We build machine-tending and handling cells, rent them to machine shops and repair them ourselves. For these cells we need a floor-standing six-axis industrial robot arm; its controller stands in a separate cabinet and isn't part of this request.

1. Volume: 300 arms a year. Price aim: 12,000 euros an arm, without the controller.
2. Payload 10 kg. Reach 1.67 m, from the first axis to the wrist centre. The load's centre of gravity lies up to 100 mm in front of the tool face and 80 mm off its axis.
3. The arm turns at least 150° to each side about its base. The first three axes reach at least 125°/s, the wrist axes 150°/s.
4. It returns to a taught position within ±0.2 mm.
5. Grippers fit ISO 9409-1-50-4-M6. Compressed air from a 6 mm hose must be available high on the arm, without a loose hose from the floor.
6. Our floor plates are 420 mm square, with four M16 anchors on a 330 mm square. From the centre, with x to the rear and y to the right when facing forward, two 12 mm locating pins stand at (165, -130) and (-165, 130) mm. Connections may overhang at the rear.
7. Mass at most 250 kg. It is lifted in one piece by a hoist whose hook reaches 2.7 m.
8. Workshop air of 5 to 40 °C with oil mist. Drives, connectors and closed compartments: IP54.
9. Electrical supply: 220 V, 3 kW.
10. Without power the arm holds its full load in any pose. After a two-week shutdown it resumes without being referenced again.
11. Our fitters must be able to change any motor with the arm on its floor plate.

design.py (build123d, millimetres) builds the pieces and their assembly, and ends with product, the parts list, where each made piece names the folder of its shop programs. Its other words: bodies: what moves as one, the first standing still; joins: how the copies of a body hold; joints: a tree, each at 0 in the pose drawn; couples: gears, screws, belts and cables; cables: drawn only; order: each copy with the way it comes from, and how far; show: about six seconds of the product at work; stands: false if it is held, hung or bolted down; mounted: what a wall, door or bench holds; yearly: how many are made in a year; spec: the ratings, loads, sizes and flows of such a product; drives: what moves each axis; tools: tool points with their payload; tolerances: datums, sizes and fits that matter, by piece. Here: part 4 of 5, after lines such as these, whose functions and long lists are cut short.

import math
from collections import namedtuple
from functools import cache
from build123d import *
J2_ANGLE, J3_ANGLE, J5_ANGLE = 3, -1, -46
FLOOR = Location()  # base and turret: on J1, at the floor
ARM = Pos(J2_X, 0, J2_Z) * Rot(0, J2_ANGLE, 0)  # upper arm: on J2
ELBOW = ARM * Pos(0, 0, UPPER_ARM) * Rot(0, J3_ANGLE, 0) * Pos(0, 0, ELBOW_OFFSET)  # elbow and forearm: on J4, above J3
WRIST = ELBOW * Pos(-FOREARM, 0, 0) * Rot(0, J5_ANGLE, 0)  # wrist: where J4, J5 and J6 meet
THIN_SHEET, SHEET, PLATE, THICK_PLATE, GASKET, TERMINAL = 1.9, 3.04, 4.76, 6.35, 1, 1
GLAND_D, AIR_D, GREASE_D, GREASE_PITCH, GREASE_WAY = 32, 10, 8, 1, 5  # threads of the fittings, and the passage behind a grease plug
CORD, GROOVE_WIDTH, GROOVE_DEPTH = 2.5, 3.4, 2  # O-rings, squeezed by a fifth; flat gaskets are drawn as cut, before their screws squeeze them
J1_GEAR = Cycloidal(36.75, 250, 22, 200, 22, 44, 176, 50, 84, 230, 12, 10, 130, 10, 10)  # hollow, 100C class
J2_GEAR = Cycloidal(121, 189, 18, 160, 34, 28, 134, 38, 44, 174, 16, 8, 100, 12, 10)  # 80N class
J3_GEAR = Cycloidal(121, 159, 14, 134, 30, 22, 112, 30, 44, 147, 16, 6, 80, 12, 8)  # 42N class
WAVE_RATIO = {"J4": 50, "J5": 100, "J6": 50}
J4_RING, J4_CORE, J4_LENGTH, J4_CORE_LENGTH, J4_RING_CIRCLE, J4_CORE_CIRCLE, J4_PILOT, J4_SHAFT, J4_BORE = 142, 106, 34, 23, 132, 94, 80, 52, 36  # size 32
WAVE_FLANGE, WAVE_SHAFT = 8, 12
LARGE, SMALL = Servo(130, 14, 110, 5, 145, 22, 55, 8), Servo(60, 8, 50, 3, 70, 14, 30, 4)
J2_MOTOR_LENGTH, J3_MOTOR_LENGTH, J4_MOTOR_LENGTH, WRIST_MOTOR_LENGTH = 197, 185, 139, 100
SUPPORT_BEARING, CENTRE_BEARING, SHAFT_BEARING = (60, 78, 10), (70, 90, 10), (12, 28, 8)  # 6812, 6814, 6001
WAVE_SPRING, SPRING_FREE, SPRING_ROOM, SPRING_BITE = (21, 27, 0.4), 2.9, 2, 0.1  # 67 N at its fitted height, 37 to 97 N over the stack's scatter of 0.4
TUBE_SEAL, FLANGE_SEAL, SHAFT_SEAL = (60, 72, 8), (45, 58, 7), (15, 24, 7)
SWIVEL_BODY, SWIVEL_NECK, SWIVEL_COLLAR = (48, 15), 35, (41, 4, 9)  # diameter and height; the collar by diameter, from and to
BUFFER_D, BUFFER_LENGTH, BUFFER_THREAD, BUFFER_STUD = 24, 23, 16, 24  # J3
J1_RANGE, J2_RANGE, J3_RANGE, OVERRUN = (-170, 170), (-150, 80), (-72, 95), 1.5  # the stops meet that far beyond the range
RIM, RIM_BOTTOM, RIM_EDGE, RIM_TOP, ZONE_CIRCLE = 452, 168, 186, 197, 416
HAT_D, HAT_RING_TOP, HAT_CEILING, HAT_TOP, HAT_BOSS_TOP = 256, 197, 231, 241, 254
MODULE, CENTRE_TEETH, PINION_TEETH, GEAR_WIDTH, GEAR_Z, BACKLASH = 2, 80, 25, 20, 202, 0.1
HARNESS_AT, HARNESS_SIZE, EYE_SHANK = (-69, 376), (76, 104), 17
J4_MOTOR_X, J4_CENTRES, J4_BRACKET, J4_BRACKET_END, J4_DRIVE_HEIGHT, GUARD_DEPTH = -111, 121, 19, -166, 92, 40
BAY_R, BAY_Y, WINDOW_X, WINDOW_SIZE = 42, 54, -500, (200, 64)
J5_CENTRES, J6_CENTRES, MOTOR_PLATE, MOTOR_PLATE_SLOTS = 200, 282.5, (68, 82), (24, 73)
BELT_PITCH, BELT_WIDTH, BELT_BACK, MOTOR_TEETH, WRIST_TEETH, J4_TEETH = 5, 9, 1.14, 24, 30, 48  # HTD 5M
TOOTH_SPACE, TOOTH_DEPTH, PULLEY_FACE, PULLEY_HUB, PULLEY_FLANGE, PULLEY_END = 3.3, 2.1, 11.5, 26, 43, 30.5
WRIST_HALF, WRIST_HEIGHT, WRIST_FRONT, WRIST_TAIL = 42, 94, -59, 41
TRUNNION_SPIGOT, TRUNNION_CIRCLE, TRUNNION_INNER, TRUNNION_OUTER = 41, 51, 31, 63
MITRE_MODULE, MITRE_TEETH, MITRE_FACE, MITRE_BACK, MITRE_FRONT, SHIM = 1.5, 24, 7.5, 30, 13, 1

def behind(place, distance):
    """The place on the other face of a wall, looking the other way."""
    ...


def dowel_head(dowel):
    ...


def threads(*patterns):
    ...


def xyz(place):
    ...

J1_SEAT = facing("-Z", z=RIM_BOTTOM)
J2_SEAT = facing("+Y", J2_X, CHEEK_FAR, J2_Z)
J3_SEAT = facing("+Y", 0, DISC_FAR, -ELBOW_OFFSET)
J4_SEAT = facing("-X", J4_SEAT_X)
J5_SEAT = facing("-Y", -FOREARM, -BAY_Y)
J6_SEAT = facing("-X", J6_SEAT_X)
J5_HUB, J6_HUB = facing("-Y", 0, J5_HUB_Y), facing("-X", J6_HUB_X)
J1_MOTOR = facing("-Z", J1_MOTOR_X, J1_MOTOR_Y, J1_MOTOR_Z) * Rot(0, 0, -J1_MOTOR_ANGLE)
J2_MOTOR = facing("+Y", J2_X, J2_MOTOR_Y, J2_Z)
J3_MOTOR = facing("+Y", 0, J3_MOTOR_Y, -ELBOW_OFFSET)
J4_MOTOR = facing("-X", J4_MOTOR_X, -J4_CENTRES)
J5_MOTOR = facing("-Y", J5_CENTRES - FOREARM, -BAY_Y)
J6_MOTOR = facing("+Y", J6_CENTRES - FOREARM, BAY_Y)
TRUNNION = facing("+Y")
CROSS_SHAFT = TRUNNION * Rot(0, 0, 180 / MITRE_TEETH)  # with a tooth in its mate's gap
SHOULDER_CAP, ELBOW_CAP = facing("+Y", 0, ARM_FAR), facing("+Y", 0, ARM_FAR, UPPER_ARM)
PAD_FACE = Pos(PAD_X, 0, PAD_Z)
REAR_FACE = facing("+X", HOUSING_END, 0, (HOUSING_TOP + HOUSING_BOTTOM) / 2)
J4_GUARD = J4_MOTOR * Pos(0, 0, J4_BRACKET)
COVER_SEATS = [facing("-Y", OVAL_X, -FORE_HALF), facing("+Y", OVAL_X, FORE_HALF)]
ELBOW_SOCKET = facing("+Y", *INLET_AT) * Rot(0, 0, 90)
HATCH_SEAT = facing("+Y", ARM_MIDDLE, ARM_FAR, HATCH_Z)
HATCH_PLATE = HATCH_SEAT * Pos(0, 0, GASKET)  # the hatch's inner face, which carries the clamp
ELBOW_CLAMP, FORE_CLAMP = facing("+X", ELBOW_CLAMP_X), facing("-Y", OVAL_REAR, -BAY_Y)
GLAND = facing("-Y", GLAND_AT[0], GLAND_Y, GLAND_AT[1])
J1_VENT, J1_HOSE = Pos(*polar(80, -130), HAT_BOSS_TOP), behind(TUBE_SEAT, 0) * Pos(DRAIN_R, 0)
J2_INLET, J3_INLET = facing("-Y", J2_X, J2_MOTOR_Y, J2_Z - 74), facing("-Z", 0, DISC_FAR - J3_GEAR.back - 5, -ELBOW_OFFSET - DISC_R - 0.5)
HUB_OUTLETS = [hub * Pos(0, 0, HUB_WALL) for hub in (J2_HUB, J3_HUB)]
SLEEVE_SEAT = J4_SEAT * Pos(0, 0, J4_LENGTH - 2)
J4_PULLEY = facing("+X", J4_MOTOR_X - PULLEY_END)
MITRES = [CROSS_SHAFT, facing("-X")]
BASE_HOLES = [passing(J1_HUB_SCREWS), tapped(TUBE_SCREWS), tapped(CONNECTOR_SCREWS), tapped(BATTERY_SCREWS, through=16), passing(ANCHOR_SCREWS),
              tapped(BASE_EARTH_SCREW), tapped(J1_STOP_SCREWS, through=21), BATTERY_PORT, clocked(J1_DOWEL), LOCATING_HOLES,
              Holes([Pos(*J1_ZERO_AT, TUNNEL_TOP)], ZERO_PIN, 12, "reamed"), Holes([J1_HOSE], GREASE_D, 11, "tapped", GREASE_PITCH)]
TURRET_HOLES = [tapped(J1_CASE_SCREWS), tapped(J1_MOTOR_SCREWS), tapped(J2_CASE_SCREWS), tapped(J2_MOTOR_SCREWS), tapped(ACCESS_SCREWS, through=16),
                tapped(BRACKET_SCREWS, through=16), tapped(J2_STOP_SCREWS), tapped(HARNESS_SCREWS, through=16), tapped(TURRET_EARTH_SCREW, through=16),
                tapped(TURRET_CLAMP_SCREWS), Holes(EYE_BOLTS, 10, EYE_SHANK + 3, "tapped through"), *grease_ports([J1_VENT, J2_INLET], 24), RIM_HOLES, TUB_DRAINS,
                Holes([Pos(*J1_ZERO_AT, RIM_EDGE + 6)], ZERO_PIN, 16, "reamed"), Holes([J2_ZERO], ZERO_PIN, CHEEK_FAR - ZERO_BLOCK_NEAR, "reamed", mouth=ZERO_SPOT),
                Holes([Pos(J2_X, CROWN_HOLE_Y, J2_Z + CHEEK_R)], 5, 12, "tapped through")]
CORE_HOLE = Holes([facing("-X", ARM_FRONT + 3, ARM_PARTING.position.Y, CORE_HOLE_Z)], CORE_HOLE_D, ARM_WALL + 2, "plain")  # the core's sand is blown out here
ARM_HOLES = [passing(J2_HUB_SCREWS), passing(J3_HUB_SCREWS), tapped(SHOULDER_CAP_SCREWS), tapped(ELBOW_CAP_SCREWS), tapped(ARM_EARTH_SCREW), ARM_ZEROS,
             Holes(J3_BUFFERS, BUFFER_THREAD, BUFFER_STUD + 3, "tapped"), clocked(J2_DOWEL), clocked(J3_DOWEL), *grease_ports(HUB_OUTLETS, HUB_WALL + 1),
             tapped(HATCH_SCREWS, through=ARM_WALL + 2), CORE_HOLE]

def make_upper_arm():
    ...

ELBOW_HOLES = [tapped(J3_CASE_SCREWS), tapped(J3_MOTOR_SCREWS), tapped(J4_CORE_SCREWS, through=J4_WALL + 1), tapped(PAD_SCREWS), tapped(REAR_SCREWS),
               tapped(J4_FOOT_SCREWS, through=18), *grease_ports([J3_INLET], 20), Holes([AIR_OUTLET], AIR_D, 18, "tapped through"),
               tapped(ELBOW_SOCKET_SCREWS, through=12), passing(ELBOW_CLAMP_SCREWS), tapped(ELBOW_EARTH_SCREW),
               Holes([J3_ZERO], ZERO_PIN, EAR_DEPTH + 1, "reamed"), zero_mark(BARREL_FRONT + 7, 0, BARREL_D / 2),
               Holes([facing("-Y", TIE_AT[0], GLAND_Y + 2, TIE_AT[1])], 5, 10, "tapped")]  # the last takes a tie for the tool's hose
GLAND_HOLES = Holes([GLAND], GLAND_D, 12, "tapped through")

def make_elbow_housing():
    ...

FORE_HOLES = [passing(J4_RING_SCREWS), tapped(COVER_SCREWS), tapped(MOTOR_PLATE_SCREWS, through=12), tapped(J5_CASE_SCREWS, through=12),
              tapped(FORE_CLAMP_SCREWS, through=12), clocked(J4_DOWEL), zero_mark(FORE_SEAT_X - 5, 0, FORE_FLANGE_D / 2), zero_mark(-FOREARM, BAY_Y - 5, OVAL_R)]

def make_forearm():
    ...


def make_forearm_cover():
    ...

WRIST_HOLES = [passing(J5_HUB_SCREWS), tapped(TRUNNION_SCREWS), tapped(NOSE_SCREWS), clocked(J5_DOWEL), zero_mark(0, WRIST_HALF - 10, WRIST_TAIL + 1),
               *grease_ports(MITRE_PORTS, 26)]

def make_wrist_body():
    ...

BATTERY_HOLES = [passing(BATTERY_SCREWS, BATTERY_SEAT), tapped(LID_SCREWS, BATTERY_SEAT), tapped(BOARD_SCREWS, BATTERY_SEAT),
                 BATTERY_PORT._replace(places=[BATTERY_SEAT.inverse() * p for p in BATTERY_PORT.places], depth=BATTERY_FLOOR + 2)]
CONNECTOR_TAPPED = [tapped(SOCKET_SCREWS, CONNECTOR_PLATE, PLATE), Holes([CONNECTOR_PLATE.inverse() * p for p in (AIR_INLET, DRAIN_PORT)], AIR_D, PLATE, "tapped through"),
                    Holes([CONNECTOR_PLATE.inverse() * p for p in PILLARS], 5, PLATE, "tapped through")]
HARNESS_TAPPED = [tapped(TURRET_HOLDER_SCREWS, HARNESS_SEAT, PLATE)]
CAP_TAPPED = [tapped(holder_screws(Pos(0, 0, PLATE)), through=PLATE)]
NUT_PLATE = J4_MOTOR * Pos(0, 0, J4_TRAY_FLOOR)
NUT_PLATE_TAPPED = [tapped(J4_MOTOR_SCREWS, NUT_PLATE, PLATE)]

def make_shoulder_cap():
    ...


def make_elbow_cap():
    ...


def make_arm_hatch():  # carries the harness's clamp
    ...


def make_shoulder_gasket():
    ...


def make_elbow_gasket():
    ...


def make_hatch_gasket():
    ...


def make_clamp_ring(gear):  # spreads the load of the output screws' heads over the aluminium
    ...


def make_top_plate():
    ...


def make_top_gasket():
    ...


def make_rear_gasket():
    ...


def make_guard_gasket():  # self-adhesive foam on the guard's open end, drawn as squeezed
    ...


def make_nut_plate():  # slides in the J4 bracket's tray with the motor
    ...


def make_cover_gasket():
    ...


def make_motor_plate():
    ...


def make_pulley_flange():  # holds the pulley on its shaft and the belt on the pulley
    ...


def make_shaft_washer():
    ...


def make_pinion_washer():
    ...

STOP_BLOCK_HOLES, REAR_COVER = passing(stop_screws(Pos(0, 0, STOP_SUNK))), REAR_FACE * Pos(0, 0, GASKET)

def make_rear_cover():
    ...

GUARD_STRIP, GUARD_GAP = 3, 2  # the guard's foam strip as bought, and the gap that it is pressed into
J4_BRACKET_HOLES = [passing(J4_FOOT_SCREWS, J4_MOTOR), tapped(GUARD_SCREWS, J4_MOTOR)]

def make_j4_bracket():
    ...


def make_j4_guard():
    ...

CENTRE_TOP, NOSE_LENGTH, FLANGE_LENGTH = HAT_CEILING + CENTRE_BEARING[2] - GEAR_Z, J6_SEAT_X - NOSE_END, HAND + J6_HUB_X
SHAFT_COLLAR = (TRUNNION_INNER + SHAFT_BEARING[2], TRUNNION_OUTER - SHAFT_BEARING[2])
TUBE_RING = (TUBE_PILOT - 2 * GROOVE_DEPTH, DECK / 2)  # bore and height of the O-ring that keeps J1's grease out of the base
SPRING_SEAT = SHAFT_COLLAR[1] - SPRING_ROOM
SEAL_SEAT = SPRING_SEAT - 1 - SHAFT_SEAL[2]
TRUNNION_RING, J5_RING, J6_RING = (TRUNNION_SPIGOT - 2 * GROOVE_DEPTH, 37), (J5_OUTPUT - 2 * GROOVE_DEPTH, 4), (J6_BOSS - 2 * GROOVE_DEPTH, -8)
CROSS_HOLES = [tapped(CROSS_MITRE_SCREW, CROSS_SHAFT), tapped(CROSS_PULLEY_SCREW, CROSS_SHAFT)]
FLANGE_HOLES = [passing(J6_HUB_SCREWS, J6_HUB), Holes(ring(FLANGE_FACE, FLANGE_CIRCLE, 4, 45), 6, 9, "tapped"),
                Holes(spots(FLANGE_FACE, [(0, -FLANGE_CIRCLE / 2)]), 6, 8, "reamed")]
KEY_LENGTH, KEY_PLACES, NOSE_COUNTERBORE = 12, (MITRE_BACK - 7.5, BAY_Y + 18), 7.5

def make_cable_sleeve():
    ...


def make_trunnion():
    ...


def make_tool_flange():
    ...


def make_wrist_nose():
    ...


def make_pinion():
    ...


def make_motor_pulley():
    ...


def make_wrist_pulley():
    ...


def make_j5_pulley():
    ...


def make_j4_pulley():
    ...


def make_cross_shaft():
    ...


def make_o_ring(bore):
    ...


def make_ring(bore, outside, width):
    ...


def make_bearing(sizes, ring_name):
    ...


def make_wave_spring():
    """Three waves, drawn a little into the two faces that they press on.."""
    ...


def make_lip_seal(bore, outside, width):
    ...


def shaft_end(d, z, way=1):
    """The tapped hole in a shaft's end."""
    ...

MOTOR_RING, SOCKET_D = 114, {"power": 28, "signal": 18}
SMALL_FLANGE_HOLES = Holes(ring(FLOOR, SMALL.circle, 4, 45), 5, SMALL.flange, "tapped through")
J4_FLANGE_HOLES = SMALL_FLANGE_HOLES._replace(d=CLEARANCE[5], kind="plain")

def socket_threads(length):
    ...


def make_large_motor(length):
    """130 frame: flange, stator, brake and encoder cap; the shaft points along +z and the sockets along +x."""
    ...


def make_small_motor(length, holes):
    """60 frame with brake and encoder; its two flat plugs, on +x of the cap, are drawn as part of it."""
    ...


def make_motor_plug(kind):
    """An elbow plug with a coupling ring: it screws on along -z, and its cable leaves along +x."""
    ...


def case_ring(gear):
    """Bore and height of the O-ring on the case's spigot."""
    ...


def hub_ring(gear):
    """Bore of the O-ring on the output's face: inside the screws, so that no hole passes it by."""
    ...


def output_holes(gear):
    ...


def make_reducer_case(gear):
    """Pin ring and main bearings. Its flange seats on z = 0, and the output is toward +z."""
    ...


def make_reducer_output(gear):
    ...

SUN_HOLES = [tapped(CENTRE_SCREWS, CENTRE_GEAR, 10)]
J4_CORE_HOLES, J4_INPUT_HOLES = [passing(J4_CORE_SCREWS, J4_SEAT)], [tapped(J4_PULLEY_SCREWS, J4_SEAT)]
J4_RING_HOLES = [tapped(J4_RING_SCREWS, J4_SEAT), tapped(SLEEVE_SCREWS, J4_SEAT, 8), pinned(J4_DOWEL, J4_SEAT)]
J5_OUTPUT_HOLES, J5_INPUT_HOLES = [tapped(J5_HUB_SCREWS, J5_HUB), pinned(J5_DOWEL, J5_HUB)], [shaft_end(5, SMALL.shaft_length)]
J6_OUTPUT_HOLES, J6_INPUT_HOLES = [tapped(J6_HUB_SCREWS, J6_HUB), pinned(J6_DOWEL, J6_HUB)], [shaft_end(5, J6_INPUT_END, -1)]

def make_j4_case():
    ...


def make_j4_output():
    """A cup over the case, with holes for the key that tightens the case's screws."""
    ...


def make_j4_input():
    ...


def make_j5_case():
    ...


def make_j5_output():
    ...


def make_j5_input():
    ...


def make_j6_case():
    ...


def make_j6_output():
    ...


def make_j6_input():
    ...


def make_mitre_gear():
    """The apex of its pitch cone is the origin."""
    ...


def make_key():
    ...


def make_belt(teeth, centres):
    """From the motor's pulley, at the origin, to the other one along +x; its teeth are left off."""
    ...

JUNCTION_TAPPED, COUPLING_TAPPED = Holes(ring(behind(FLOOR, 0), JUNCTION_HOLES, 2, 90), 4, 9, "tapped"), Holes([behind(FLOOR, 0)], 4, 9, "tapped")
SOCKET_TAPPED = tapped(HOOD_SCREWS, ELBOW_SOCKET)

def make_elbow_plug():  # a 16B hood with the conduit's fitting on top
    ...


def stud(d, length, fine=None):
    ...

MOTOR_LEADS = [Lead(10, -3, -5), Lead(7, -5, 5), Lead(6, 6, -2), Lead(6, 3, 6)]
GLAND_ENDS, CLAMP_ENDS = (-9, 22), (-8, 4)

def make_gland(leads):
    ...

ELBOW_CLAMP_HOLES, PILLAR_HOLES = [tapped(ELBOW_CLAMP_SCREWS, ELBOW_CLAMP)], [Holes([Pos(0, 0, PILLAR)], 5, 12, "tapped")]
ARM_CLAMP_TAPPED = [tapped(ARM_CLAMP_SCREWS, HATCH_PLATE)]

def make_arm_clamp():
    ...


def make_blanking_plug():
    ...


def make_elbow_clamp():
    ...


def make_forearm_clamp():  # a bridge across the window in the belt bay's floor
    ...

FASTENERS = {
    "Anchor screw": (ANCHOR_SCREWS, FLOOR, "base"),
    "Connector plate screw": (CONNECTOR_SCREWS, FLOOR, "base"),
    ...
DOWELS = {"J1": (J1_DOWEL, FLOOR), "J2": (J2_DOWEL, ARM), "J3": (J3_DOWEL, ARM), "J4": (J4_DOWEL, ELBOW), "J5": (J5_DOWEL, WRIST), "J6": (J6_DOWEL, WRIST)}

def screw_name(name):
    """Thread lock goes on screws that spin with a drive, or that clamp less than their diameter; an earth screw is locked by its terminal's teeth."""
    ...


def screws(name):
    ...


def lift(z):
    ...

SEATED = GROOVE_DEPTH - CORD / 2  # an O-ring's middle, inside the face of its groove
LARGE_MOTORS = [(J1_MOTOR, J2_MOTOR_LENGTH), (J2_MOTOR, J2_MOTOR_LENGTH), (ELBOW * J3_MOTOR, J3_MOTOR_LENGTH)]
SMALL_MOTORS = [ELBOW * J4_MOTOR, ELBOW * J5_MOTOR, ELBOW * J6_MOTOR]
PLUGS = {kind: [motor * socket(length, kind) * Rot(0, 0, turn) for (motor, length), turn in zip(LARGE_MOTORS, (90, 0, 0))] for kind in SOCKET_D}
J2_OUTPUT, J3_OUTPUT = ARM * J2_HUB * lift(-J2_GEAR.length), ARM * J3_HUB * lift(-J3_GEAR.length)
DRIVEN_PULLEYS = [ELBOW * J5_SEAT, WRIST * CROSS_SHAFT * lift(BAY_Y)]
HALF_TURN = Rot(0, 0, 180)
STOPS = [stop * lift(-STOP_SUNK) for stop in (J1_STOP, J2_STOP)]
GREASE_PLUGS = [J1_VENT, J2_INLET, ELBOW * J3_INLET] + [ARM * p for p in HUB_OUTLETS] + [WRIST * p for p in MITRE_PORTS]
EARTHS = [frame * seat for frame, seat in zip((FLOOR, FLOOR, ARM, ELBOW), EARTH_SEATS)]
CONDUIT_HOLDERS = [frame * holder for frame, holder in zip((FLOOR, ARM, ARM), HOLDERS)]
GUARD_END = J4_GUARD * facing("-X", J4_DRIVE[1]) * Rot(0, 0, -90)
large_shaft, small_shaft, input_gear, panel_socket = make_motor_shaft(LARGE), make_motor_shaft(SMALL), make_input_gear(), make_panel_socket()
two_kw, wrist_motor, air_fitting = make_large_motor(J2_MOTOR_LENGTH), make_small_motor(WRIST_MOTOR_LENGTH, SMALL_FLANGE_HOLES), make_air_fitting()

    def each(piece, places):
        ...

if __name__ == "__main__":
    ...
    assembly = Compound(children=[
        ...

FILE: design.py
        J1_MOTOR * two_kw,  # J1 motor-1
        J1_MOTOR * large_shaft,  # J1 motor shaft-1
        J1_MOTOR * make_pinion(),  # J1 pinion-1
        J1_MOTOR * lift(LARGE.shaft_length + 0.5) * make_pinion_washer(),  # Pinion washer-1
        *each(make_o_ring(MOTOR_RING), [motor * lift(-SEATED) for motor, _ in LARGE_MOTORS]),  # Motor O-ring
        *each(make_motor_plug("power"), PLUGS["power"]),  # Power plug
        *each(make_motor_plug("signal"), PLUGS["signal"]),  # Encoder plug
        J2_MOTOR * two_kw,  # J2 motor-1
        J2_MOTOR * large_shaft,  # J2 motor shaft-1
        J2_MOTOR * input_gear,  # J2 reducer input-1
        J2_SEAT * make_reducer_case(J2_GEAR),  # J2 reducer case-1
        J2_OUTPUT * make_reducer_output(J2_GEAR),  # J2 reducer output-1
        J2_SEAT * lift(case_ring(J2_GEAR)[1]) * make_o_ring(case_ring(J2_GEAR)[0]),  # J2 case O-ring-1
        J2_OUTPUT * lift(J2_GEAR.length - SEATED) * make_o_ring(hub_ring(J2_GEAR)),  # J2 output O-ring-1
        ARM * make_upper_arm(),  # Upper arm-1
        ARM * SHOULDER_CAP * make_shoulder_gasket(),  # Shoulder gasket-1
        ARM * SHOULDER_CAP * lift(GASKET) * make_shoulder_cap(),  # Shoulder cap-1
        ARM * ELBOW_CAP * make_elbow_gasket(),  # Elbow gasket-1
        ARM * ELBOW_CAP * lift(GASKET) * make_elbow_cap(),  # Elbow cap-1
        ARM * HATCH_SEAT * make_hatch_gasket(),  # Hatch gasket-1
        ARM * HATCH_PLATE * make_arm_hatch(),  # Arm hatch-1
        ARM * HATCH_PLATE * make_arm_clamp(),  # Arm cable clamp-1
        ARM * CORE_HOLE.places[0] * make_blanking_plug(),  # Blanking plug-1
        ARM * HUB_OUTLETS[0] * make_clamp_ring(J2_GEAR),  # J2 clamp ring-1
        ARM * HUB_OUTLETS[1] * make_clamp_ring(J3_GEAR),  # J3 clamp ring-1
        ELBOW * J3_MOTOR * make_large_motor(J3_MOTOR_LENGTH),  # J3 motor-1
        ELBOW * J3_MOTOR * large_shaft,  # J3 motor shaft-1
        ELBOW * J3_MOTOR * input_gear,  # J3 reducer input-1
        ELBOW * J3_SEAT * make_reducer_case(J3_GEAR),  # J3 reducer case-1
        J3_OUTPUT * make_reducer_output(J3_GEAR),  # J3 reducer output-1
        ELBOW * J3_SEAT * lift(case_ring(J3_GEAR)[1]) * make_o_ring(case_ring(J3_GEAR)[0]),  # J3 case O-ring-1
        J3_OUTPUT * lift(J3_GEAR.length - SEATED) * make_o_ring(hub_ring(J3_GEAR)),  # J3 output O-ring-1
        ELBOW * make_elbow_housing(),  # Elbow housing-1
        ELBOW * PAD_FACE * make_top_gasket(),  # Top gasket-1
        ELBOW * PAD_FACE * lift(GASKET) * make_top_plate(),  # Top plate-1
        ELBOW * REAR_FACE * make_rear_gasket(),  # Rear gasket-1
        ELBOW * REAR_COVER * make_rear_cover(),  # Rear cover-1
        ELBOW * GLAND * make_gland(MOTOR_LEADS),  # Motor cable gland-1
        ELBOW * ELBOW_SOCKET * panel_socket,  # Elbow socket-1
        ELBOW * ELBOW_SOCKET * make_elbow_plug(),  # Elbow plug-1
        ELBOW * ELBOW_CLAMP * make_elbow_clamp(),  # Elbow cable clamp-1
        ELBOW * NUT_PLATE * make_nut_plate(),  # J4 nut plate-1
        ELBOW * GUARD_END * make_guard_gasket(),  # Guard gasket-1
        ELBOW * J4_MOTOR * make_j4_bracket(),  # J4 motor bracket-1
        ELBOW * J4_GUARD * make_j4_guard(),  # J4 belt guard-1
        ELBOW * J4_MOTOR * Rot(0, 0, 90) * make_small_motor(J4_MOTOR_LENGTH, J4_FLANGE_HOLES),  # J4 motor-1

        ELBOW * J4_MOTOR * small_shaft,  # J4 motor shaft-1
        *each(make_motor_pulley(), SMALL_MOTORS),  # Motor pulley
        *each(make_pulley_flange(), [p * lift(PULLEY_END) for p in SMALL_MOTORS]),  # Pulley flange
        ELBOW * J4_MOTOR * make_belt(J4_TEETH, J4_CENTRES),  # J4 belt-1
        ELBOW * J4_PULLEY * make_j4_pulley(),  # J4 pulley-1
        ELBOW * J4_SEAT * make_j4_case(),  # J4 reducer case-1
        ELBOW * J4_SEAT * make_j4_output(),  # J4 reducer output-1
        ELBOW * J4_SEAT * make_j4_input(),  # J4 reducer input-1
        ELBOW * SLEEVE_SEAT * make_cable_sleeve(),  # J4 cable sleeve-1
        ELBOW * FORE_CLAMP * make_forearm_clamp(),  # Forearm cable clamp-1
        ELBOW * make_forearm(),  # Forearm-1
        *each(make_cover_gasket(), [ELBOW * p for p in COVER_SEATS]),  # Cover gasket
        *each(make_forearm_cover(), [ELBOW * p * lift(GASKET) for p in COVER_SEATS]),  # Forearm cover
        *each(make_motor_plate(), SMALL_MOTORS[1:]),  # Motor plate
        ELBOW * J5_MOTOR * wrist_motor,  # J5 motor-1
        ELBOW * J5_MOTOR * small_shaft,  # J5 motor shaft-1
        ELBOW * J6_MOTOR * wrist_motor,  # J6 motor-1
        ELBOW * J6_MOTOR * small_shaft,  # J6 motor shaft-1
        ELBOW * J5_MOTOR * HALF_TURN * make_belt(WRIST_TEETH, J5_CENTRES),  # J5 belt-1
        ELBOW * J6_MOTOR * HALF_TURN * make_belt(WRIST_TEETH, J6_CENTRES),  # J6 belt-1
        DRIVEN_PULLEYS[0] * make_j5_pulley(),  # J5 pulley-1
        DRIVEN_PULLEYS[1] * make_wrist_pulley(),  # Wrist pulley-1
        *each(make_shaft_washer(), [p * lift(PULLEY_END) for p in DRIVEN_PULLEYS] + [WRIST * m * lift(MITRE_FRONT - THIN_SHEET) for m in MITRES]),  # Shaft washer
        ELBOW * J5_SEAT * make_j5_case(),  # J5 reducer case-1
        WRIST * J5_HUB * make_j5_output(),  # J5 reducer output-1
        ELBOW * J5_SEAT * make_j5_input(),  # J5 reducer input-1
        WRIST * make_wrist_body(),  # Wrist body-1
        WRIST * TRUNNION * make_trunnion(),  # Trunnion-1
        WRIST * TRUNNION * lift(TRUNNION_RING[1]) * make_o_ring(TRUNNION_RING[0]),  # Trunnion O-ring-1
        WRIST * J5_HUB * lift(J5_RING[1]) * make_o_ring(J5_RING[0]),  # J5 output O-ring-1
        WRIST * J6_SEAT * lift(J6_RING[1]) * make_o_ring(J6_RING[0]),  # J6 case O-ring-1
        WRIST * TRUNNION * lift(SEAL_SEAT) * make_lip_seal(*SHAFT_SEAL),  # Cross shaft seal-1
        WRIST * TRUNNION * lift(BAY_Y - SUPPORT_BEARING[2]) * make_bearing(SUPPORT_BEARING, "inner"),  # Support bearing inner ring-1
        WRIST * TRUNNION * lift(BAY_Y - SUPPORT_BEARING[2]) * make_bearing(SUPPORT_BEARING, "outer"),  # Support bearing outer ring-1
        WRIST * CROSS_SHAFT * make_cross_shaft(),  # Cross shaft-1
        *each(make_bearing(SHAFT_BEARING, "inner"), [WRIST * TRUNNION * lift(z) for z in (TRUNNION_INNER, SHAFT_COLLAR[1])]),  # Shaft bearing inner ring
        *each(make_bearing(SHAFT_BEARING, "outer"), [WRIST * TRUNNION * lift(z) for z in (TRUNNION_INNER, SHAFT_COLLAR[1])]),  # Shaft bearing outer ring
        WRIST * TRUNNION * lift(SPRING_SEAT) * make_wave_spring(),  # Bearing wave spring-1
        WRIST * CROSS_SHAFT * lift(TRUNNION_OUTER) * make_ring(WAVE_SHAFT + 0.1, 17, SHIM),  # Pulley shim-1
        *each(make_key(), [WRIST * CROSS_SHAFT * lift(z) for z in KEY_PLACES] + [WRIST * MITRES[1] * lift(KEY_PLACES[0])]),  # Key
        *each(make_mitre_gear(), [WRIST * m for m in MITRES]),  # Mitre gear
        *each(make_ring(WAVE_SHAFT + 0.1, 17, SHIM), [WRIST * m * lift(MITRE_BACK) for m in MITRES]),  # Mitre shim
        WRIST * J6_SEAT * make_j6_case(),  # J6 reducer case-1
        WRIST * J6_HUB * make_j6_output(),  # J6 reducer output-1
        WRIST * J6_SEAT * make_j6_input(),  # J6 reducer input-1
        WRIST * J6_SEAT * make_wrist_nose(),  # Wrist nose-1
        WRIST * J6_SEAT * lift(NOSE_LENGTH - FLANGE_SEAL[2]) * make_lip_seal(*FLANGE_SEAL),  # J6 lip seal-1
        WRIST * J6_HUB * make_tool_flange(),  # Tool flange-1
        *screws("Anchor screw"),  # Anchor screw
        *screws("Connector plate screw"),  # Connector plate screw
        *screws("Socket screw"),  # Socket screw
        *screws("Battery box screw"),  # Battery box screw
        *screws("Battery lid screw"),  # Battery lid screw
        *screws("Board screw"),  # Board screw, thread lock
        *screws("Cable tube screw"),  # Cable tube screw
        *screws("Base earth screw"),  # Base earth screw
        *screws("Turret earth screw"),  # Turret earth screw
        *screws("J1 output screw"),  # J1 output screw
        *screws("J1 case screw"),  # J1 case screw
        *screws("Centre gear screw"),  # Centre gear screw, thread lock
        *screws("Pinion screw"),  # Pinion screw, thread lock
        *screws("J1 stop screw"),  # J1 stop screw, thread lock
        *screws("J2 stop screw"),  # J2 stop screw, thread lock
        *screws("Base clamp screw"),  # Base clamp screw
        *screws("Turret clamp screw"),  # Turret clamp screw
        *screws("Turret holder screw"),  # Turret holder screw
        *screws("Access plate screw"),  # Access plate screw, thread lock
        *screws("Plug bracket screw"),  # Plug bracket screw, thread lock
        *screws("Harness plate screw"),  # Harness plate screw, thread lock
        *screws("Junction screw"),  # Junction screw, thread lock
        *screws("J1 motor screw"),  # J1 motor screw
        *screws("J2 motor screw"),  # J2 motor screw
        *screws("J2 case screw"),  # J2 case screw
        *screws("J2 input screw"),  # J2 input screw, thread lock
        *screws("J2 output screw"),  # J2 output screw
        *screws("J3 output screw"),  # J3 output screw
        *screws("Shoulder cap screw"),  # Shoulder cap screw
        *screws("Elbow cap screw"),  # Elbow cap screw
        *screws("Arm holder screw"),  # Arm holder screw
        *screws("Arm hatch screw"),  # Arm hatch screw
        *screws("Arm clamp screw"),  # Arm clamp screw
        *screws("Arm earth screw"),  # Arm earth screw
        *screws("J3 motor screw"),  # J3 motor screw
        *screws("J3 case screw"),  # J3 case screw
        *screws("J3 input screw"),  # J3 input screw, thread lock
        *screws("Top plate screw"),  # Top plate screw
        *screws("Rear cover screw"),  # Rear cover screw
        *screws("Elbow socket screw"),  # Elbow socket screw
        *screws("Hood screw"),  # Hood screw
        *screws("Elbow clamp screw"),  # Elbow clamp screw
        *screws("Forearm clamp screw"),  # Forearm clamp screw
        *screws("Elbow earth screw"),  # Elbow earth screw
        *screws("J4 case screw"),  # J4 case screw
        *screws("Sleeve screw"),  # Sleeve screw
        *screws("J4 bracket screw"),  # J4 bracket screw
        *screws("J4 motor screw"),  # J4 motor screw
        *screws("Guard screw"),  # Guard screw
        *screws("J4 pulley screw"),  # J4 pulley screw, thread lock
        *screws("J4 shaft screw"),  # J4 shaft screw, thread lock
        *screws("J4 output screw"),  # J4 output screw
        *screws("Wrist motor screw"),  # Wrist motor screw, thread lock
        *screws("Motor plate screw"),  # Motor plate screw, thread lock
        *screws("Forearm cover screw"),  # Forearm cover screw
        *screws("J5 case screw"),  # J5 case screw
        *screws("J5 shaft screw"),  # J5 shaft screw, thread lock
        *screws("J6 shaft screw"),  # J6 shaft screw, thread lock
        *screws("J5 input screw"),  # J5 input screw, thread lock
        *screws("J5 output screw"),  # J5 output screw
        *screws("Trunnion screw"),  # Trunnion screw
        *screws("Nose screw"),  # Nose screw
        *screws("Cross pulley screw"),  # Cross pulley screw, thread lock
        *screws("Cross mitre screw"),  # Cross mitre screw, thread lock
        *screws("J6 mitre screw"),  # J6 mitre screw, thread lock
        *screws("J6 output screw"),  # J6 output screw
    ])

# ---------------------------------------------------------------- the product
WHITE, BLACK, STEEL = "#f4f4f2 paint", "black paint", "steel"
IRON, DUCTILE, CAST_ALLOY, BAR_ALLOY, SHEET_ALLOY = "cast iron", "ductile iron", "aluminium A356", "aluminium 6061-T6", "aluminium 5052-H32"
MILD, GEAR_STEEL, SHAFT_STEEL = "mild steel S235", "case-hardening steel 16MnCr5", "alloy steel 42CrMo4"
TEMPER = dict.fromkeys(("Upper arm", "Elbow housing", "Forearm", "Wrist body"), "T6")  # the foundry solution treats, quenches and ages these before they are machined
MADE = {
    "Base": (IRON, WHITE, BASE_HOLES),
    "Connector gasket": ("rubber NBR", "black rubber", []),
    "Connector plate": (MILD, WHITE, CONNECTOR_TAPPED),
    "Battery box": (CAST_ALLOY, WHITE, BATTERY_HOLES),
    "Battery board": ("FR4", "green plastic", []),
    "Box gasket": ("rubber NBR", "light grey rubber", []),
    "Lid gasket": ("rubber NBR", "light grey rubber", []),
    "Battery lid": (MILD, WHITE, []),
    "J1 cable tube": ("steel C45", "blackened steel", []),
    "J1 centre gear": (GEAR_STEEL, STEEL, []),
    "J1 pinion": (GEAR_STEEL, STEEL, []),
    "Pinion washer": (MILD, "zinc steel", []),
    "Turret": (DUCTILE, WHITE, TURRET_HOLES),
    "Access plate": (MILD, WHITE, []),
    "Plug bracket": (MILD, BLACK, []),
    "Harness plate": (MILD, BLACK, HARNESS_TAPPED),
    "Upper arm": (CAST_ALLOY, WHITE, ARM_HOLES),
    "Shoulder cap": (SHEET_ALLOY, WHITE, CAP_TAPPED),
    "Elbow cap": (SHEET_ALLOY, WHITE, CAP_TAPPED),
    "Elbow housing": (CAST_ALLOY, WHITE, ELBOW_HOLES + [GLAND_HOLES]),
    "Top plate": (BAR_ALLOY, WHITE, []),
    "Rear cover": (BAR_ALLOY, WHITE, []),
    "J4 motor bracket": (BAR_ALLOY, WHITE, J4_BRACKET_HOLES),
    "J4 belt guard": (BAR_ALLOY, BLACK, []),
    "Motor pulley": (BAR_ALLOY, "aluminium", []),
    "Pulley flange": (MILD, "zinc steel", []),
    "J4 pulley": (BAR_ALLOY, "aluminium", []),
    "J4 cable sleeve": (BAR_ALLOY, "aluminium", []),
    "Forearm": (CAST_ALLOY, WHITE, FORE_HOLES),
    "Cover gasket": ("rubber NBR", "light grey rubber", []),
    "Forearm cover": (CAST_ALLOY, WHITE, []),
    "Motor plate": (MILD, "zinc steel", []),
    "Wrist pulley": (BAR_ALLOY, "aluminium", []),
    "Shaft washer": (MILD, "zinc steel", []),
    "Wrist body": (CAST_ALLOY, WHITE, WRIST_HOLES),
    "Trunnion": ("aluminium 7075-T6", "aluminium", []),
    "Cross shaft": (SHAFT_STEEL, STEEL, CROSS_HOLES),
    "Wrist nose": (BAR_ALLOY, WHITE, []),
    "Tool flange": ("steel C45", WHITE, FLANGE_HOLES),
    "Stop block": (SHAFT_STEEL, "blackened steel", []),
    "Stop sleeve": ("rubber NBR", "black rubber", []),
    "J2 clamp ring": ("steel C45", "blackened steel", []),
    "J3 clamp ring": ("steel C45", "blackened steel", []),
    "J4 nut plate": (MILD, "zinc steel", NUT_PLATE_TAPPED),
    "J5 pulley": (BAR_ALLOY, "aluminium", []),
    "Top gasket": ("rubber NBR", "light grey rubber", []),
    "Rear gasket": ("rubber NBR", "light grey rubber", []),
    "Shoulder gasket": ("rubber NBR", "light grey rubber", []),
    "Elbow gasket": ("rubber NBR", "light grey rubber", []),
    "Hatch gasket": ("rubber NBR", "light grey rubber", []),
    "Arm hatch": (SHEET_ALLOY, WHITE, []),
}


def bought(name, grams, finish=STEEL, material="steel", holes=(), more=()):
    return {"bought": name, "grams": grams, "finish": finish, "material": material, "threads": threads(*holes) + list(more)}


def servo(axis, name, grams, length=None, holes=()):
    """Case and shaft; the large motors have sockets."""
    size, shaft_grams = (LARGE, 330) if length else (SMALL, 70)
    case = bought(name, grams - shaft_grams, BLACK, "aluminium", holes, socket_threads(length) if length else [])
    return {f"{axis} motor": case, f"{axis} motor shaft": bought(name, shaft_grams, holes=[shaft_end(6 if length else 5, size.shaft_length)])}


def reducer(axis, name, *parts):
    return {f"{axis} reducer {part}": bought(name, grams, holes=holes) for part, (grams, holes) in zip(("case", "output", "input"), parts)}


def o_ring(bore):
    return {"bought": f"ORING {bore}x{CORD}"}


def plug(name, kind, grams):
    return bought(name, grams, BLACK, "aluminium", more=[{"male": False, "d": SOCKET_D[kind], "pitch": 1, "from": [0, 0, -8], "to": [0, 0, 0]}])


BRAKED = "thermal protector, 24 V spring brake {} N m and 23-bit multi-turn absolute encoder"
FRAME_130 = "AC servo motor 130 frame, 220 V {} kW, {} N m, 3000 rpm max, with shaft seal, O-ring groove, " + BRAKED
FRAME_60 = "AC servo motor 60 frame, 220 V {} W, {} N m, 5000 rpm max, with {}keyed plugs, " + BRAKED
TWO_KW, WRIST_SERVO = FRAME_130.format(2, 9.55, 16), FRAME_60.format(200, 0.64, "flange tapped M5, ", 1.3)
ARM_POWER = "two-module surface socket and latched plug, 3 poles of 690 V 40 A, 17 of 250 V 10 A and earth, keyed A"
ARM_SIGNALS = "shielded surface socket and latched plug, 24 poles, 50 V 2 A, keyed B"
ELBOW_INLET = ("heavy-duty modular connector 16B, panel socket and screw-locked hood, with modules for 3 poles of 690 V 40 A, 17 of 250 V 10 A, "
               "20 shielded poles and air, and earth")
CONDUIT_SWIVEL = "split swivel flange holder for divisible conduit 28"
BOUGHT = {
    **servo("J1", TWO_KW, 9200, J2_MOTOR_LENGTH),
    **servo("J2", TWO_KW, 9200, J2_MOTOR_LENGTH),
    **servo("J3", FRAME_130.format(1.5, 7.16, 12), 7800, J3_MOTOR_LENGTH),
    **servo("J4", FRAME_60.format(400, 1.27, "", 1.3), 1800),
    **servo("J5", WRIST_SERVO, 1300, holes=[SMALL_FLANGE_HOLES]),
    **servo("J6", WRIST_SERVO, 1300, holes=[SMALL_FLANGE_HOLES]),
    **reducer("J1", "hollow cycloidal reducer 100C, 36.75:1, 980 N m, with angular-contact main bearings", (8500, []), (9800, [output_holes(J1_GEAR)]), (1200, SUN_HOLES)),
    **reducer("J2", "cycloidal reducer 80N, 121:1, 784 N m, with angular-contact main bearings", (3600, []), (5700, [output_holes(J2_GEAR)]), (450, [])),
    **reducer("J3", "cycloidal reducer 42N, 121:1, 412 N m, with angular-contact main bearings", (2400, []), (3900, [output_holes(J3_GEAR)]), (450, [])),
    **reducer("J4", "hollow strain wave reducer size 32, 50:1, sealed, with crossed-roller bearing", (1300, []), (1900, J4_RING_HOLES), (600, J4_INPUT_HOLES)),
    **reducer("J5", "high-torque strain wave reducer size 17, 100:1, sealed, with crossed-roller bearing", (330, []), (210, J5_OUTPUT_HOLES), (160, J5_INPUT_HOLES)),
    **reducer("J6", "strain wave reducer size 17, 50:1, sealed, with crossed-roller bearing", (480, []), (150, J6_OUTPUT_HOLES), (120, J6_INPUT_HOLES)),
    **{f"{axis} case O-ring": o_ring(case_ring(gear)[0]) for axis, gear in (("J1", J1_GEAR), ("J2", J2_GEAR), ("J3", J3_GEAR))},
    **{f"{axis} output O-ring": o_ring(hub_ring(gear)) for axis, gear in (("J1", J1_GEAR), ("J2", J2_GEAR), ("J3", J3_GEAR))},
    "Motor O-ring": o_ring(MOTOR_RING),
    "Tube O-ring": o_ring(TUBE_RING[0]),
    "Trunnion O-ring": o_ring(TRUNNION_RING[0]),
    "J5 output O-ring": o_ring(J5_RING[0]),
    "J6 case O-ring": o_ring(J6_RING[0]),
    **{f"{axis} dowel": bought(f"diamond locating pin {dowel_head(pin)} x {pin.length}, hardened, with a round press shank of {pin.d}",
                               round(pin.d * dowel_head(pin) * pin.length / 200, 1)) for axis, (pin, _) in DOWELS.items()},
    **{f"Centre bearing {r} ring": bought("deep groove ball bearing 6814, 70 x 90 x 10", g) for r, g in (("inner", 50), ("outer", 85))},
    **{f"Support bearing {r} ring": bought("sealed deep groove ball bearing 6812-2RS C3, 60 x 78 x 10", g) for r, g in (("inner", 40), ("outer", 65))},
    **{f"Shaft bearing {r} ring": bought("sealed deep groove ball bearing 6001-2RS C3, greased for life, 12 x 28 x 8", g) for r, g in (("inner", 7), ("outer", 15))},
    "Bearing wave spring": bought(f"wave spring washer for ball bearings, 21 x 27 x 0.4, free height {SPRING_FREE}, 67 N at {SPRING_ROOM}", 0.7,
                                  material="spring steel") | {"flexible": True},
    "Pulley shim": bought("shim ring 12 x 17 x 1", 1),
    "J1 lip seal": bought("radial shaft seal 60 x 72 x 8", 15, "black rubber", "rubber NBR"),
    "J6 lip seal": bought("radial shaft seal 45 x 58 x 7", 9, "black rubber", "rubber NBR"),
    "Cross shaft seal": bought("radial shaft seal 15 x 24 x 7", 3, "black rubber", "rubber NBR"),
    "J4 belt": bought("toothed belt HTD 425-5M-9", 15, "black rubber", "rubber CR"),
    "J5 belt": bought("toothed belt HTD 535-5M-9", 19, "black rubber", "rubber CR"),
    "J6 belt": bought("toothed belt HTD 700-5M-9", 25, "black rubber", "rubber CR"),
    "Mitre gear": bought("hardened mitre gear, module 1.5, 24 teeth, bore 12 with keyway", 55),
    "Mitre shim": bought("shim ring set 12 x 17 x 1", 1),
    "Key": bought("parallel key DIN 6885 A 4 x 4 x 12", 1.5),
    "Power plug": plug("elbow plug with split shell, 6 poles for motor and brake, 630 V 30 A, keyed", "power", 110),
    "Encoder plug": plug("elbow plug with split shell, 10 poles for encoder and battery, shielded, keyed", "signal", 60),
    "Arm power socket": bought(ARM_POWER, 50, "black plastic", "PBT-GF30 V0", [JUNCTION_TAPPED]),
    "Arm power plug": bought(ARM_POWER, 40, "black plastic", "PBT-GF30 V0"),
    "Arm signal socket": bought(ARM_SIGNALS, 70, BLACK, "aluminium", [JUNCTION_TAPPED]),
    "Arm signal plug": bought(ARM_SIGNALS, 55, BLACK, "aluminium"),
    "Elbow socket": bought(ELBOW_INLET, 260, "grey paint", "aluminium", [SOCKET_TAPPED]),
    "Elbow plug": bought(ELBOW_INLET, 300, "grey paint", "aluminium"),
    "Power socket": bought("heavy-duty modular panel socket 16B with gasket, 9 poles of 690 V 40 A, 24 of 250 V 10 A and earth, keyed A", 260, "grey paint", "aluminium",
                           [SOCKET_TAPPED]),
    "Signal socket": bought("shielded heavy-duty panel socket 16B with gasket, 72 poles of 250 V 10 A, keyed B", 260, "grey paint", "aluminium", [SOCKET_TAPPED]),
    "Motor cable gland": bought("split cable gland M32 x 1.5 with a 4-hole seal", 30, "black plastic", "PA6", more=stud(GLAND_D, -GLAND_ENDS[0])),
    "Trunk clamp": bought("split cable clamp block, lined, for 8 cables of 4 to 12", 70, "black plastic", "PA6"),
    "Clamp pillar": bought("hexagon standoff M5 x 60, male and female", 22, "zinc steel", holes=PILLAR_HOLES, more=stud(5, 6)),
    "Conduit holder": bought("split flange holder for divisible conduit 28, with an insert that grips the cables", 45, "black plastic", "PA6"),
    "Conduit swivel flange": bought(CONDUIT_SWIVEL, 30, "black plastic", "PA6"),
    "Conduit swivel sleeve": bought(CONDUIT_SWIVEL, 16, "black plastic", "PA6"),
    "Arm cable clamp": bought("split cable clamp block, lined, with thread inserts, for 3 cables of 6 to 12", 40, "black plastic", "PA6", ARM_CLAMP_TAPPED),
    "Blanking plug": bought("push-in blanking plug for a hole of 12", 1, "black rubber", "rubber NBR"),
    "Guard gasket": bought(f"self-adhesive strip of soft closed-cell NBR foam, {GUARD_STRIP} thick, cut to shape", 1, "black rubber", "rubber NBR"),
    "Elbow cable clamp": bought("split cable clamp block, lined, for 4 cables of 6", 55, "aluminium", "aluminium", ELBOW_CLAMP_HOLES),
    "Forearm cable clamp": bought("split cable clamp bar, lined, for 4 cables of 6", 25, "black plastic", "PA6"),
    "Earth terminal": bought("toothed ring terminal M6 for 4 mm2", 3, "nickel", "brass"),
    "Battery grommet": bought("cable grommet 10 x 12, for a cable of 4", 1, "black rubber", "rubber NBR"),
    "Air fitting": bought("push-in bulkhead air fitting M10 for 6 mm hose", 15, "nickel", "brass", more=stud(AIR_D, 6)),
    "Air coupling": bought("push-in elbow union for 6 mm hose, with a mounting thread", 40, "nickel", "brass", [COUPLING_TAPPED]),
    "Grease drain fitting": bought("push-in fitting M8 x 1 for 6 mm hose, with sealing ring", 8, "nickel", "brass", more=stud(GREASE_D, 6, GREASE_PITCH)),
    "Grease drain port": bought("push-in bulkhead fitting M10 for 6 mm hose, 10 bar, with a thread for the grease gun under its screw cap", 22, "nickel", "brass", more=stud(AIR_D, 6)),
    "Grease plug": bought("taper screw plug DIN 906 M8 x 1, with thread sealant", 3, "zinc steel", more=stud(GREASE_D, 8, GREASE_PITCH)),
    "Eye bolt": bought("lifting eye bolt DIN 580 M10", 100, WHITE, more=stud(10, EYE_SHANK)),
    "Stop buffer": bought("stop pin M16 x 24 class 12.9 with collar, core 18, polyurethane sleeve 24 x 23", 90, "black plastic",
                          more=stud(BUFFER_THREAD, BUFFER_STUD)),
}
PIECES = {name: {"folder": name.lower().replace(" ", "_"), "material": material, "finish": finish, "threads": threads(*holes)} for name, (material, finish, holes) in MADE.items()}
PIECES |= BOUGHT | {screw_name(name): {"bought": f"{s.standard} M{s.d}x{s.length}"} for name, (s, _, _) in FASTENERS.items()}
PIECES["Anchor screw"] = bought("floor anchor M16 with a socket head", 95, "blackened steel")
PIECES["J4 output screw"]["finish"] = "zinc steel"


def copies(name, *numbers):
    """Copies of a piece by number; all of them for a screw."""
    return [f"{screw_name(name) if name in FASTENERS else name}-{k}" for k in numbers or range(1, len(FASTENERS[name][0].places) + 1)]


def listed(names):
    """Copies from a text: a name without a number is the first copy."""
    return [n if n.rpartition("-")[2].isdigit() else n + "-1" for n in names.split(", ")]


BODIES = {
    "base": listed("Base"),
    "turret": listed("Turret, J1 reducer case, J1 case O-ring, Centre bearing outer ring, J1 lip seal, Access plate, Plug bracket, Harness plate, Earth terminal-2, "
                     "Stop block-2, Stop sleeve-2, Trunk clamp-2, Conduit holder, Arm power socket, Arm power plug, Arm signal socket, Arm signal plug, Air coupling, "
                     "J1 motor, J2 motor, J2 reducer case, J2 case O-ring") + copies("Eye bolt", 1, 2, 3)
    + [c for name in ("Grease plug", "Motor O-ring", "Power plug", "Encoder plug") for c in copies(name, 1, 2)],
    "upper arm": listed("Upper arm, J2 reducer output, J2 output O-ring, J2 dowel, J2 clamp ring, J3 reducer output, J3 output O-ring, J3 dowel, J3 clamp ring, "
                        "Shoulder cap, Elbow cap, Stop buffer-1, Stop buffer-2, Conduit swivel flange-1, Conduit swivel flange-2, Grease plug-4, Grease plug-5, "
                        "Earth terminal-3, Arm hatch, Arm cable clamp, Blanking plug, Shoulder gasket, Elbow gasket, Hatch gasket"),
    "shoulder conduit": listed("Conduit swivel sleeve-1"),
    "elbow conduit": listed("Conduit swivel sleeve-2"),
    "elbow": listed("Elbow housing, J3 motor, Motor O-ring-3, Power plug-3, Encoder plug-3, J3 reducer case, J3 case O-ring, Grease plug-3, Top gasket, Top plate, "
                    "Rear gasket, Rear cover, Elbow socket, Elbow plug, Elbow cable clamp, Motor cable gland, Air fitting-2, J4 motor bracket, J4 nut plate, "
                    "J4 belt guard, Guard gasket, J4 motor, J4 belt, J4 reducer case, Earth terminal-4"),
    "forearm": listed("Forearm, J4 reducer output, J4 dowel, J4 cable sleeve, Forearm cable clamp, J5 motor, J6 motor, J5 belt, J6 belt, J5 reducer case, "
                      "Support bearing outer ring") + [c for name in ("Cover gasket", "Forearm cover", "Motor plate") for c in copies(name, 1, 2)],
    "wrist": listed("Wrist body, J5 reducer output, J5 output O-ring, J5 dowel, Trunnion, Trunnion O-ring, Cross shaft seal, Support bearing inner ring, "
                    "Shaft bearing outer ring-1, Shaft bearing outer ring-2, Bearing wave spring, J6 reducer case, J6 case O-ring, Wrist nose, J6 lip seal, "
                    "Grease plug-6, Grease plug-7"),
    "tool flange": listed("Tool flange, J6 reducer output, J6 dowel"),
    "J1 input": listed("J1 reducer input, J1 centre gear, Centre bearing inner ring"),
    "J1 rotor": listed("J1 motor shaft, J1 pinion, Pinion washer"),
    "J2 rotor": listed("J2 motor shaft, J2 reducer input"),
    "J3 rotor": listed("J3 motor shaft, J3 reducer input"),
    "J4 input": listed("J4 reducer input, J4 pulley"),
    "J4 rotor": listed("J4 motor shaft, Motor pulley-1, Pulley flange-1"),
    "J5 input": listed("J5 reducer input, J5 pulley, Shaft washer-1"),
    "J5 rotor": listed("J5 motor shaft, Motor pulley-2, Pulley flange-2"),
    "J6 input": listed("J6 reducer input, Key-3, Mitre gear-2, Mitre shim-2, Shaft washer-4"),
    "cross shaft": listed("Cross shaft, Shaft bearing inner ring-1, Shaft bearing inner ring-2, Key-1, Key-2, Mitre gear-1, Mitre shim-1, Shaft washer-3, "
                          "Pulley shim, Wrist pulley, Shaft washer-2"),
    "J6 rotor": listed("J6 motor shaft, Motor pulley-3, Pulley flange-3"),
}
for fastener, (_, _, carrier) in FASTENERS.items():
    BODIES[carrier] += copies(fastener)


def along(place, direction=(0, 0, 1)):
    return [round(v, 6) for v in (place * Pos(*direction)).position - place.position]


def hinge(name, on, moves, place, limits=None, pose=0):
    joint = {"name": name, "type": "hinge", "on": on, "moves": moves, "at": xyz(place), "axis": along(place)}
    return joint | ({"range": [end - pose for end in limits]} if limits else {})

JOINTS = [
    hinge("J1", "base", "turret", lift(RIM_BOTTOM), J1_RANGE),
    hinge("J2", "turret", "upper arm", J2_SEAT, J2_RANGE, J2_ANGLE),
    hinge("J3", "upper arm", "elbow", ELBOW * J3_SEAT, J3_RANGE, J3_ANGLE),
    hinge("J4", "elbow", "forearm", ELBOW * J4_SEAT * lift(J4_LENGTH / 2), (-170, 170)),
    hinge("J5", "forearm", "wrist", WRIST * TRUNNION, (-120, 120), J5_ANGLE),
    hinge("J6", "wrist", "tool flange", WRIST * J6_HUB * lift(-8), (-360, 360)),
    hinge("J1 input", "turret", "J1 input", lift(HAT_CEILING)),
    hinge("J1 rotor", "turret", "J1 rotor", behind(J1_MOTOR, 0)),
    hinge("J2 rotor", "turret", "J2 rotor", J2_MOTOR),
    hinge("J3 rotor", "elbow", "J3 rotor", ELBOW * J3_MOTOR),
    hinge("J4 input", "elbow", "J4 input", ELBOW * J4_SEAT),
    hinge("J4 rotor", "elbow", "J4 rotor", ELBOW * J4_MOTOR),
    hinge("J5 input", "forearm", "J5 input", behind(ELBOW * J5_SEAT, 0)),
    hinge("J5 rotor", "forearm", "J5 rotor", behind(ELBOW * J5_MOTOR, 0)),
    hinge("J6 input", "wrist", "J6 input", WRIST * J6_SEAT),
    hinge("cross shaft", "wrist", "cross shaft", WRIST * TRUNNION * lift(WRIST_HALF)),
    hinge("J6 rotor", "forearm", "J6 rotor", ELBOW * J6_MOTOR),
    hinge("shoulder conduit swivel", "upper arm", "shoulder conduit", CONDUIT_HOLDERS[1] * lift(SWIVEL_COLLAR[2])),
    hinge("elbow conduit swivel", "upper arm", "elbow conduit", CONDUIT_HOLDERS[2] * lift(SWIVEL_COLLAR[2])),
]


def geared(axis, follower, ratio):
    return {"follows": follower, "drive": axis, "ratio": ratio, "between": listed(f"{axis} reducer input, {axis} reducer output"), "unit": True}


COUPLES = [
    geared("J1", "J1 input", -J1_GEAR.ratio),
    {"follows": "J1 rotor", "drive": "J1 input", "ratio": -CENTRE_TEETH / PINION_TEETH, "between": listed("J1 pinion, J1 centre gear")},
    geared("J2", "J2 rotor", J2_GEAR.ratio),
    geared("J3", "J3 rotor", -J3_GEAR.ratio),
    geared("J4", "J4 input", -WAVE_RATIO["J4"]),
    {"follows": "J4 rotor", "drive": "J4 input", "between": listed("Motor pulley-1, J4 pulley"), "belt": "J4 belt-1"},
    geared("J5", "J5 input", -WAVE_RATIO["J5"]),
    {"follows": "J5 rotor", "drive": "J5 input", "between": listed("Motor pulley-2, J5 pulley"), "belt": "J5 belt-1"},
    geared("J6", "J6 input", -WAVE_RATIO["J6"]),
    {"follows": "cross shaft", "drive": "J6 input", "ratio": -1, "between": copies("Mitre gear", 1, 2)},
    {"follows": "J6 rotor", "drive": "cross shaft", "between": listed("Motor pulley-3, Wrist pulley"), "belt": "J6 belt-1"},  # J5 turns this belt too
]


def drive(axis, rated, peak, speed):
    return {"joint": axis, "by": listed(f"{axis} motor, {axis} motor shaft"), "rated": rated, "peak": peak, "speed": speed, "brake": True}


# Each rating is the lower of the reducer's own and of motor x ratio x efficiency.
DRIVES = [drive("J1", 850, 2450, 150), drive("J2", 784, 1960, 140), drive("J3", 412, 1029, 140), drive("J4", 76, 216, 175), drive("J5", 31, 70, 175),
          drive("J6", 16, 34, 335) | {"with": "J5"}]
JOINS = [listed(pair) + ["press"] for pair in (
    "Centre bearing inner ring, J1 centre gear", "J1 lip seal, Turret", "J6 lip seal, Wrist nose",
    "Support bearing inner ring, Trunnion", "Support bearing outer ring, Forearm", "Shaft bearing outer ring-1, Trunnion", "Blanking plug, Upper arm",
    "Cross shaft seal, Trunnion", "Stop sleeve-1, Stop block-1", "Stop sleeve-2, Stop block-2", "Battery grommet, Battery box")]
JOINS += [listed(f"{axis} dowel") + listed(pin.link or f"{axis} reducer output") + ["press"] for axis, (pin, _) in DOWELS.items()]
JOINS += [listed("Guard gasket, J4 belt guard") + ["glue"]]
JOINS += [[anchor, "Base-1", "rests"] for anchor in copies("Anchor screw")]  # they clamp the foot to the floor, which isn't drawn


def put(names, place, travel, direction=(0, 0, 1)):
    """A step of the assembly: the copies come in from that direction of the place."""
    return {"put": [n.replace("-1", "") if n[0] == "@" else n for n in listed(names)], "from": along(place, direction), "travel": travel}


def tighten(name, *numbers):
    pattern, frame, _ = FASTENERS[name]
    return {"put": copies(name, *numbers), "from": along(frame * pattern.places[numbers[0] - 1 if numbers else 0]), "travel": pattern.length + 2}


def tighten_from_the_side(name, middle):
    """Where something stands further along their axis, the screws are first swung in toward the middle of their circle."""
    pattern, frame, _ = FASTENERS[name]
    moves = [(along(frame * p, (0, 0, pattern.length + 2)), along(middle, tuple((middle.inverse() * frame * p).position)[:2] + (0,))) for p in pattern.places]
    return [{"put": [copy], "path": list(path)} for copy, path in zip(copies(name), moves)]


def first(names):
    return {"put": listed(names)}


def stretched_on(o_ring_name):
    return {"put": listed(o_ring_name), "in_place": "opened"}  # it is stretched over its spigot, not opened


def group(name, *steps_of_it):
    return {"group": name, "steps": list(steps_of_it)}


def unit(axis, *parts):
    return ", ".join(f"{axis} reducer {part}" for part in parts or ("case", "output", "input"))


BACK, SIDE = (0, 0, -1), (1, 0, 0)


def large_drive(axis, number, *gearing):
    """The motor gets its gear and O-ring on the bench, and then goes in."""
    motor = LARGE_MOTORS[number - 1][0]
    return [group(f"{axis} drive", first(f"{axis} motor, {axis} motor shaft"), put(f"Motor O-ring-{number}", motor, 60), *gearing),
            put(f"@{axis} drive", motor, 280, BACK), tighten(f"{axis} motor screw"),
            put(f"Power plug-{number}", PLUGS["power"][number - 1], 10), put(f"Encoder plug-{number}", PLUGS["signal"][number - 1], 10)]


def motor_pulley(axis, number):
    motor = SMALL_MOTORS[number - 1]
    belt = {"put": listed(f"{axis} belt"), "in_place": "threaded"}  # endless: it is slipped over its pulleys, and the motor is slid back to tension it
    return [put(f"Motor pulley-{number}", motor, 30), belt, put(f"Pulley flange-{number}", motor, 10), tighten(f"{axis} shaft screw")]


def wrist_drive(axis, number):
    motor, four = SMALL_MOTORS[number], range(4 * number - 3, 4 * number + 1)
    return [group(f"{axis} drive", first(f"{axis} motor, {axis} motor shaft"), put(f"Motor plate-{number}", motor, 35), tighten("Wrist motor screw", *four)),
            put(f"@{axis} drive", motor, 130), tighten("Motor plate screw", *four), *motor_pulley(axis, number + 1)]


def stop(axis, number):
    place = STOPS[number - 1]
    return [put(f"Stop block-{number}", place, 20), tighten(f"{axis} stop screw"), put(f"Stop sleeve-{number}", place, 25)]


def forearm_cover(number):
    seat = ELBOW * COVER_SEATS[number - 1]
    return [put(f"Cover gasket-{number}", seat, 25), put(f"Forearm cover-{number}", seat, 25), tighten("Forearm cover screw", *range(12 * number - 11, 12 * number + 1))]


CROSS, TOOL = WRIST * CROSS_SHAFT, WRIST * J6_SEAT
# The base sits on a stand that leaves its underside free, and aluminium seats are warmed for their bearings.
# Lip seals are packed with grease. J1's is pressed down over the tube's lead, in sight; the cross shaft passes its seal under a tapered thimble.
# The finished harnesses are laid in before their split clamps close: the trunk from the base, the arm's from the elbow, and the elbow's from its socket.
# The cycloidal reducers and the mitre gears' room are greased before their outlets are plugged; these steps aren't listed
ORDER = [
    first("Base"), *stop("J1", 1), put("Earth terminal-1", EARTHS[0], 110), tighten("Base earth screw"),
    group("J1 gearing", first(unit("J1")), stretched_on("J1 case O-ring"), put("J1 output O-ring", J1_SEAT, 10), put("J1 dowel", J1_SEAT, 12),
          put("J1 centre gear", FLOOR, 10), tighten("Centre gear screw"), put("Centre bearing inner ring, Centre bearing outer ring", FLOOR, 12)),
    group("turret", first("Turret"), put("@J1 gearing", J1_SEAT, 90), tighten("J1 case screw")),
    put("@turret", FLOOR, 70), tighten("J1 output screw"),
    group("cable tube", first("J1 cable tube"), stretched_on("Tube O-ring")), put("@cable tube", FLOOR, 280, BACK), tighten("Cable tube screw"),
    put("J1 lip seal", FLOOR, 100), put("Grease drain fitting", J1_HOSE, 10), put("Grease plug-1", FLOOR, 10), put("Grease plug-2", J2_INLET, 10),
    put("Eye bolt-1, Eye bolt-2, Eye bolt-3", FLOOR, 20), put("Trunk clamp-2", FLOOR, 100), tighten("Turret clamp screw"),
    *large_drive("J1", 1, put("J1 pinion", J1_MOTOR, 55), put("Pinion washer", J1_MOTOR, 20), tighten("Pinion screw")),
    group("harness plate", first("Harness plate"), put("Conduit holder-1", J2_SEAT, 10), tighten("Turret holder screw")),
    {"put": ["@harness plate"], "path": [[0, -70, 0], [0, 0, 350]]}, tighten("Harness plate screw"), *stop("J2", 2),
    group("J2 gearing", first(unit("J2", "case", "output")), stretched_on("J2 case O-ring"), put("J2 output O-ring", J2_SEAT, 10), put("J2 dowel", J2_SEAT, 12)),
    put("@J2 gearing", J2_SEAT, 60), tighten("J2 case screw"),
    group("upper arm", first("Upper arm"), put("Stop buffer-1, Stop buffer-2", J2_SEAT, 26, BACK)),
    put("@upper arm", J2_SEAT, 60), put("J2 clamp ring", J2_SEAT, 65), tighten("J2 output screw"),
    *large_drive("J2", 2, put("J2 reducer input", J2_MOTOR, 55), tighten("J2 input screw")),
    group("J3 gearing", first(unit("J3", "case", "output")), stretched_on("J3 case O-ring"), put("J3 output O-ring", J2_SEAT, 10), put("J3 dowel", J2_SEAT, 10)),
    group("elbow", first("Elbow housing"), put("@J3 gearing", J2_SEAT, 70), tighten("J3 case screw"),
          put("Grease plug-3", GREASE_PLUGS[2], 10), put("Air fitting-2", ELBOW, 10), put("Motor cable gland", ELBOW * GLAND, 12)),
    put("@elbow", J2_SEAT, 60, BACK), put("J3 clamp ring", J2_SEAT, 90), tighten("J3 output screw"),
    *large_drive("J3", 3, put("J3 reducer input", J2_MOTOR, 55), tighten("J3 input screw")),
    group("J4 gearing", first(unit("J4")), put("J4 dowel", ELBOW * J4_SEAT, 8), put("J4 pulley", ELBOW * J4_PULLEY, 10), tighten("J4 pulley screw")),
    put("@J4 gearing", ELBOW * J4_SEAT, 100), tighten("J4 case screw"), put("J4 cable sleeve", ELBOW * J4_SEAT, 110), tighten("Sleeve screw"),
    put("J4 motor bracket", ELBOW, 30, (0, -1, 0)), tighten("J4 bracket screw"), put("J4 motor, J4 motor shaft", ELBOW, 40, SIDE),
    put("J4 nut plate", SMALL_MOTORS[0], 25), tighten("J4 motor screw"), *motor_pulley("J4", 1),
    group("guard", first("J4 belt guard"), put("Guard gasket", ELBOW, 5, (0, 1, 0))), put("@guard", ELBOW, 110, (0, -1, 0)), tighten("Guard screw"),
    put("Forearm", ELBOW * J4_SEAT, 30), *tighten_from_the_side("J4 output screw", ELBOW * J4_SEAT),
    group("J5 gearing", first(unit("J5")), stretched_on("J5 output O-ring")),
    group("wrist body", first("Wrist body"), put("J5 dowel", ELBOW * J5_SEAT, 14)),
    put("@wrist body", ELBOW * J4_SEAT, 120), put("@J5 gearing", ELBOW * J5_SEAT, 50), tighten("J5 case screw"), tighten("J5 output screw"),
    group("cross shaft", first("Cross shaft"), put("Shaft bearing inner ring-1, Shaft bearing outer ring-1", CROSS, 30, BACK), put("Mitre shim-1", CROSS, 20, BACK),
          put("Key-1", CROSS, 6, SIDE), put("Mitre gear-1", CROSS, 20, BACK), put("Shaft washer-3", CROSS, 5, BACK), tighten("Cross mitre screw")),
    group("cartridge", first("Trunnion"), put("Support bearing inner ring, Support bearing outer ring", CROSS, 28, BACK), stretched_on("Trunnion O-ring"),
          put("Cross shaft seal", CROSS, 20), put("@cross shaft", CROSS, 60, BACK), put("Bearing wave spring", CROSS, 34),
          put("Shaft bearing inner ring-2, Shaft bearing outer ring-2", CROSS, 32), put("Pulley shim", CROSS, 24), put("Key-2", CROSS, 6, SIDE)),
    put("@cartridge", CROSS, 75), tighten("Trunnion screw"),
    group("J6 gearing", first(unit("J6")), stretched_on("J6 case O-ring"), put("Mitre shim-2", TOOL, 20, BACK), put("Key-3", TOOL, 6, SIDE),
          put("Mitre gear-2", TOOL, 20, BACK), put("Shaft washer-4", TOOL, 5, BACK), tighten("J6 mitre screw")),
    put("@J6 gearing", TOOL, 60), put("Wrist nose", TOOL, 26), tighten("Nose screw"), put("J6 lip seal", TOOL, 10),
    group("tool flange", first("Tool flange"), put("J6 dowel", TOOL, 10, BACK)), put("@tool flange", TOOL, 14), tighten("J6 output screw"),
    put("Grease plug-6", GREASE_PLUGS[5], 10), put("Grease plug-7", GREASE_PLUGS[6], 10),
    put("J5 pulley", ELBOW * J5_SEAT, 25), put("Shaft washer-1", ELBOW * J5_SEAT, 5), tighten("J5 input screw"),
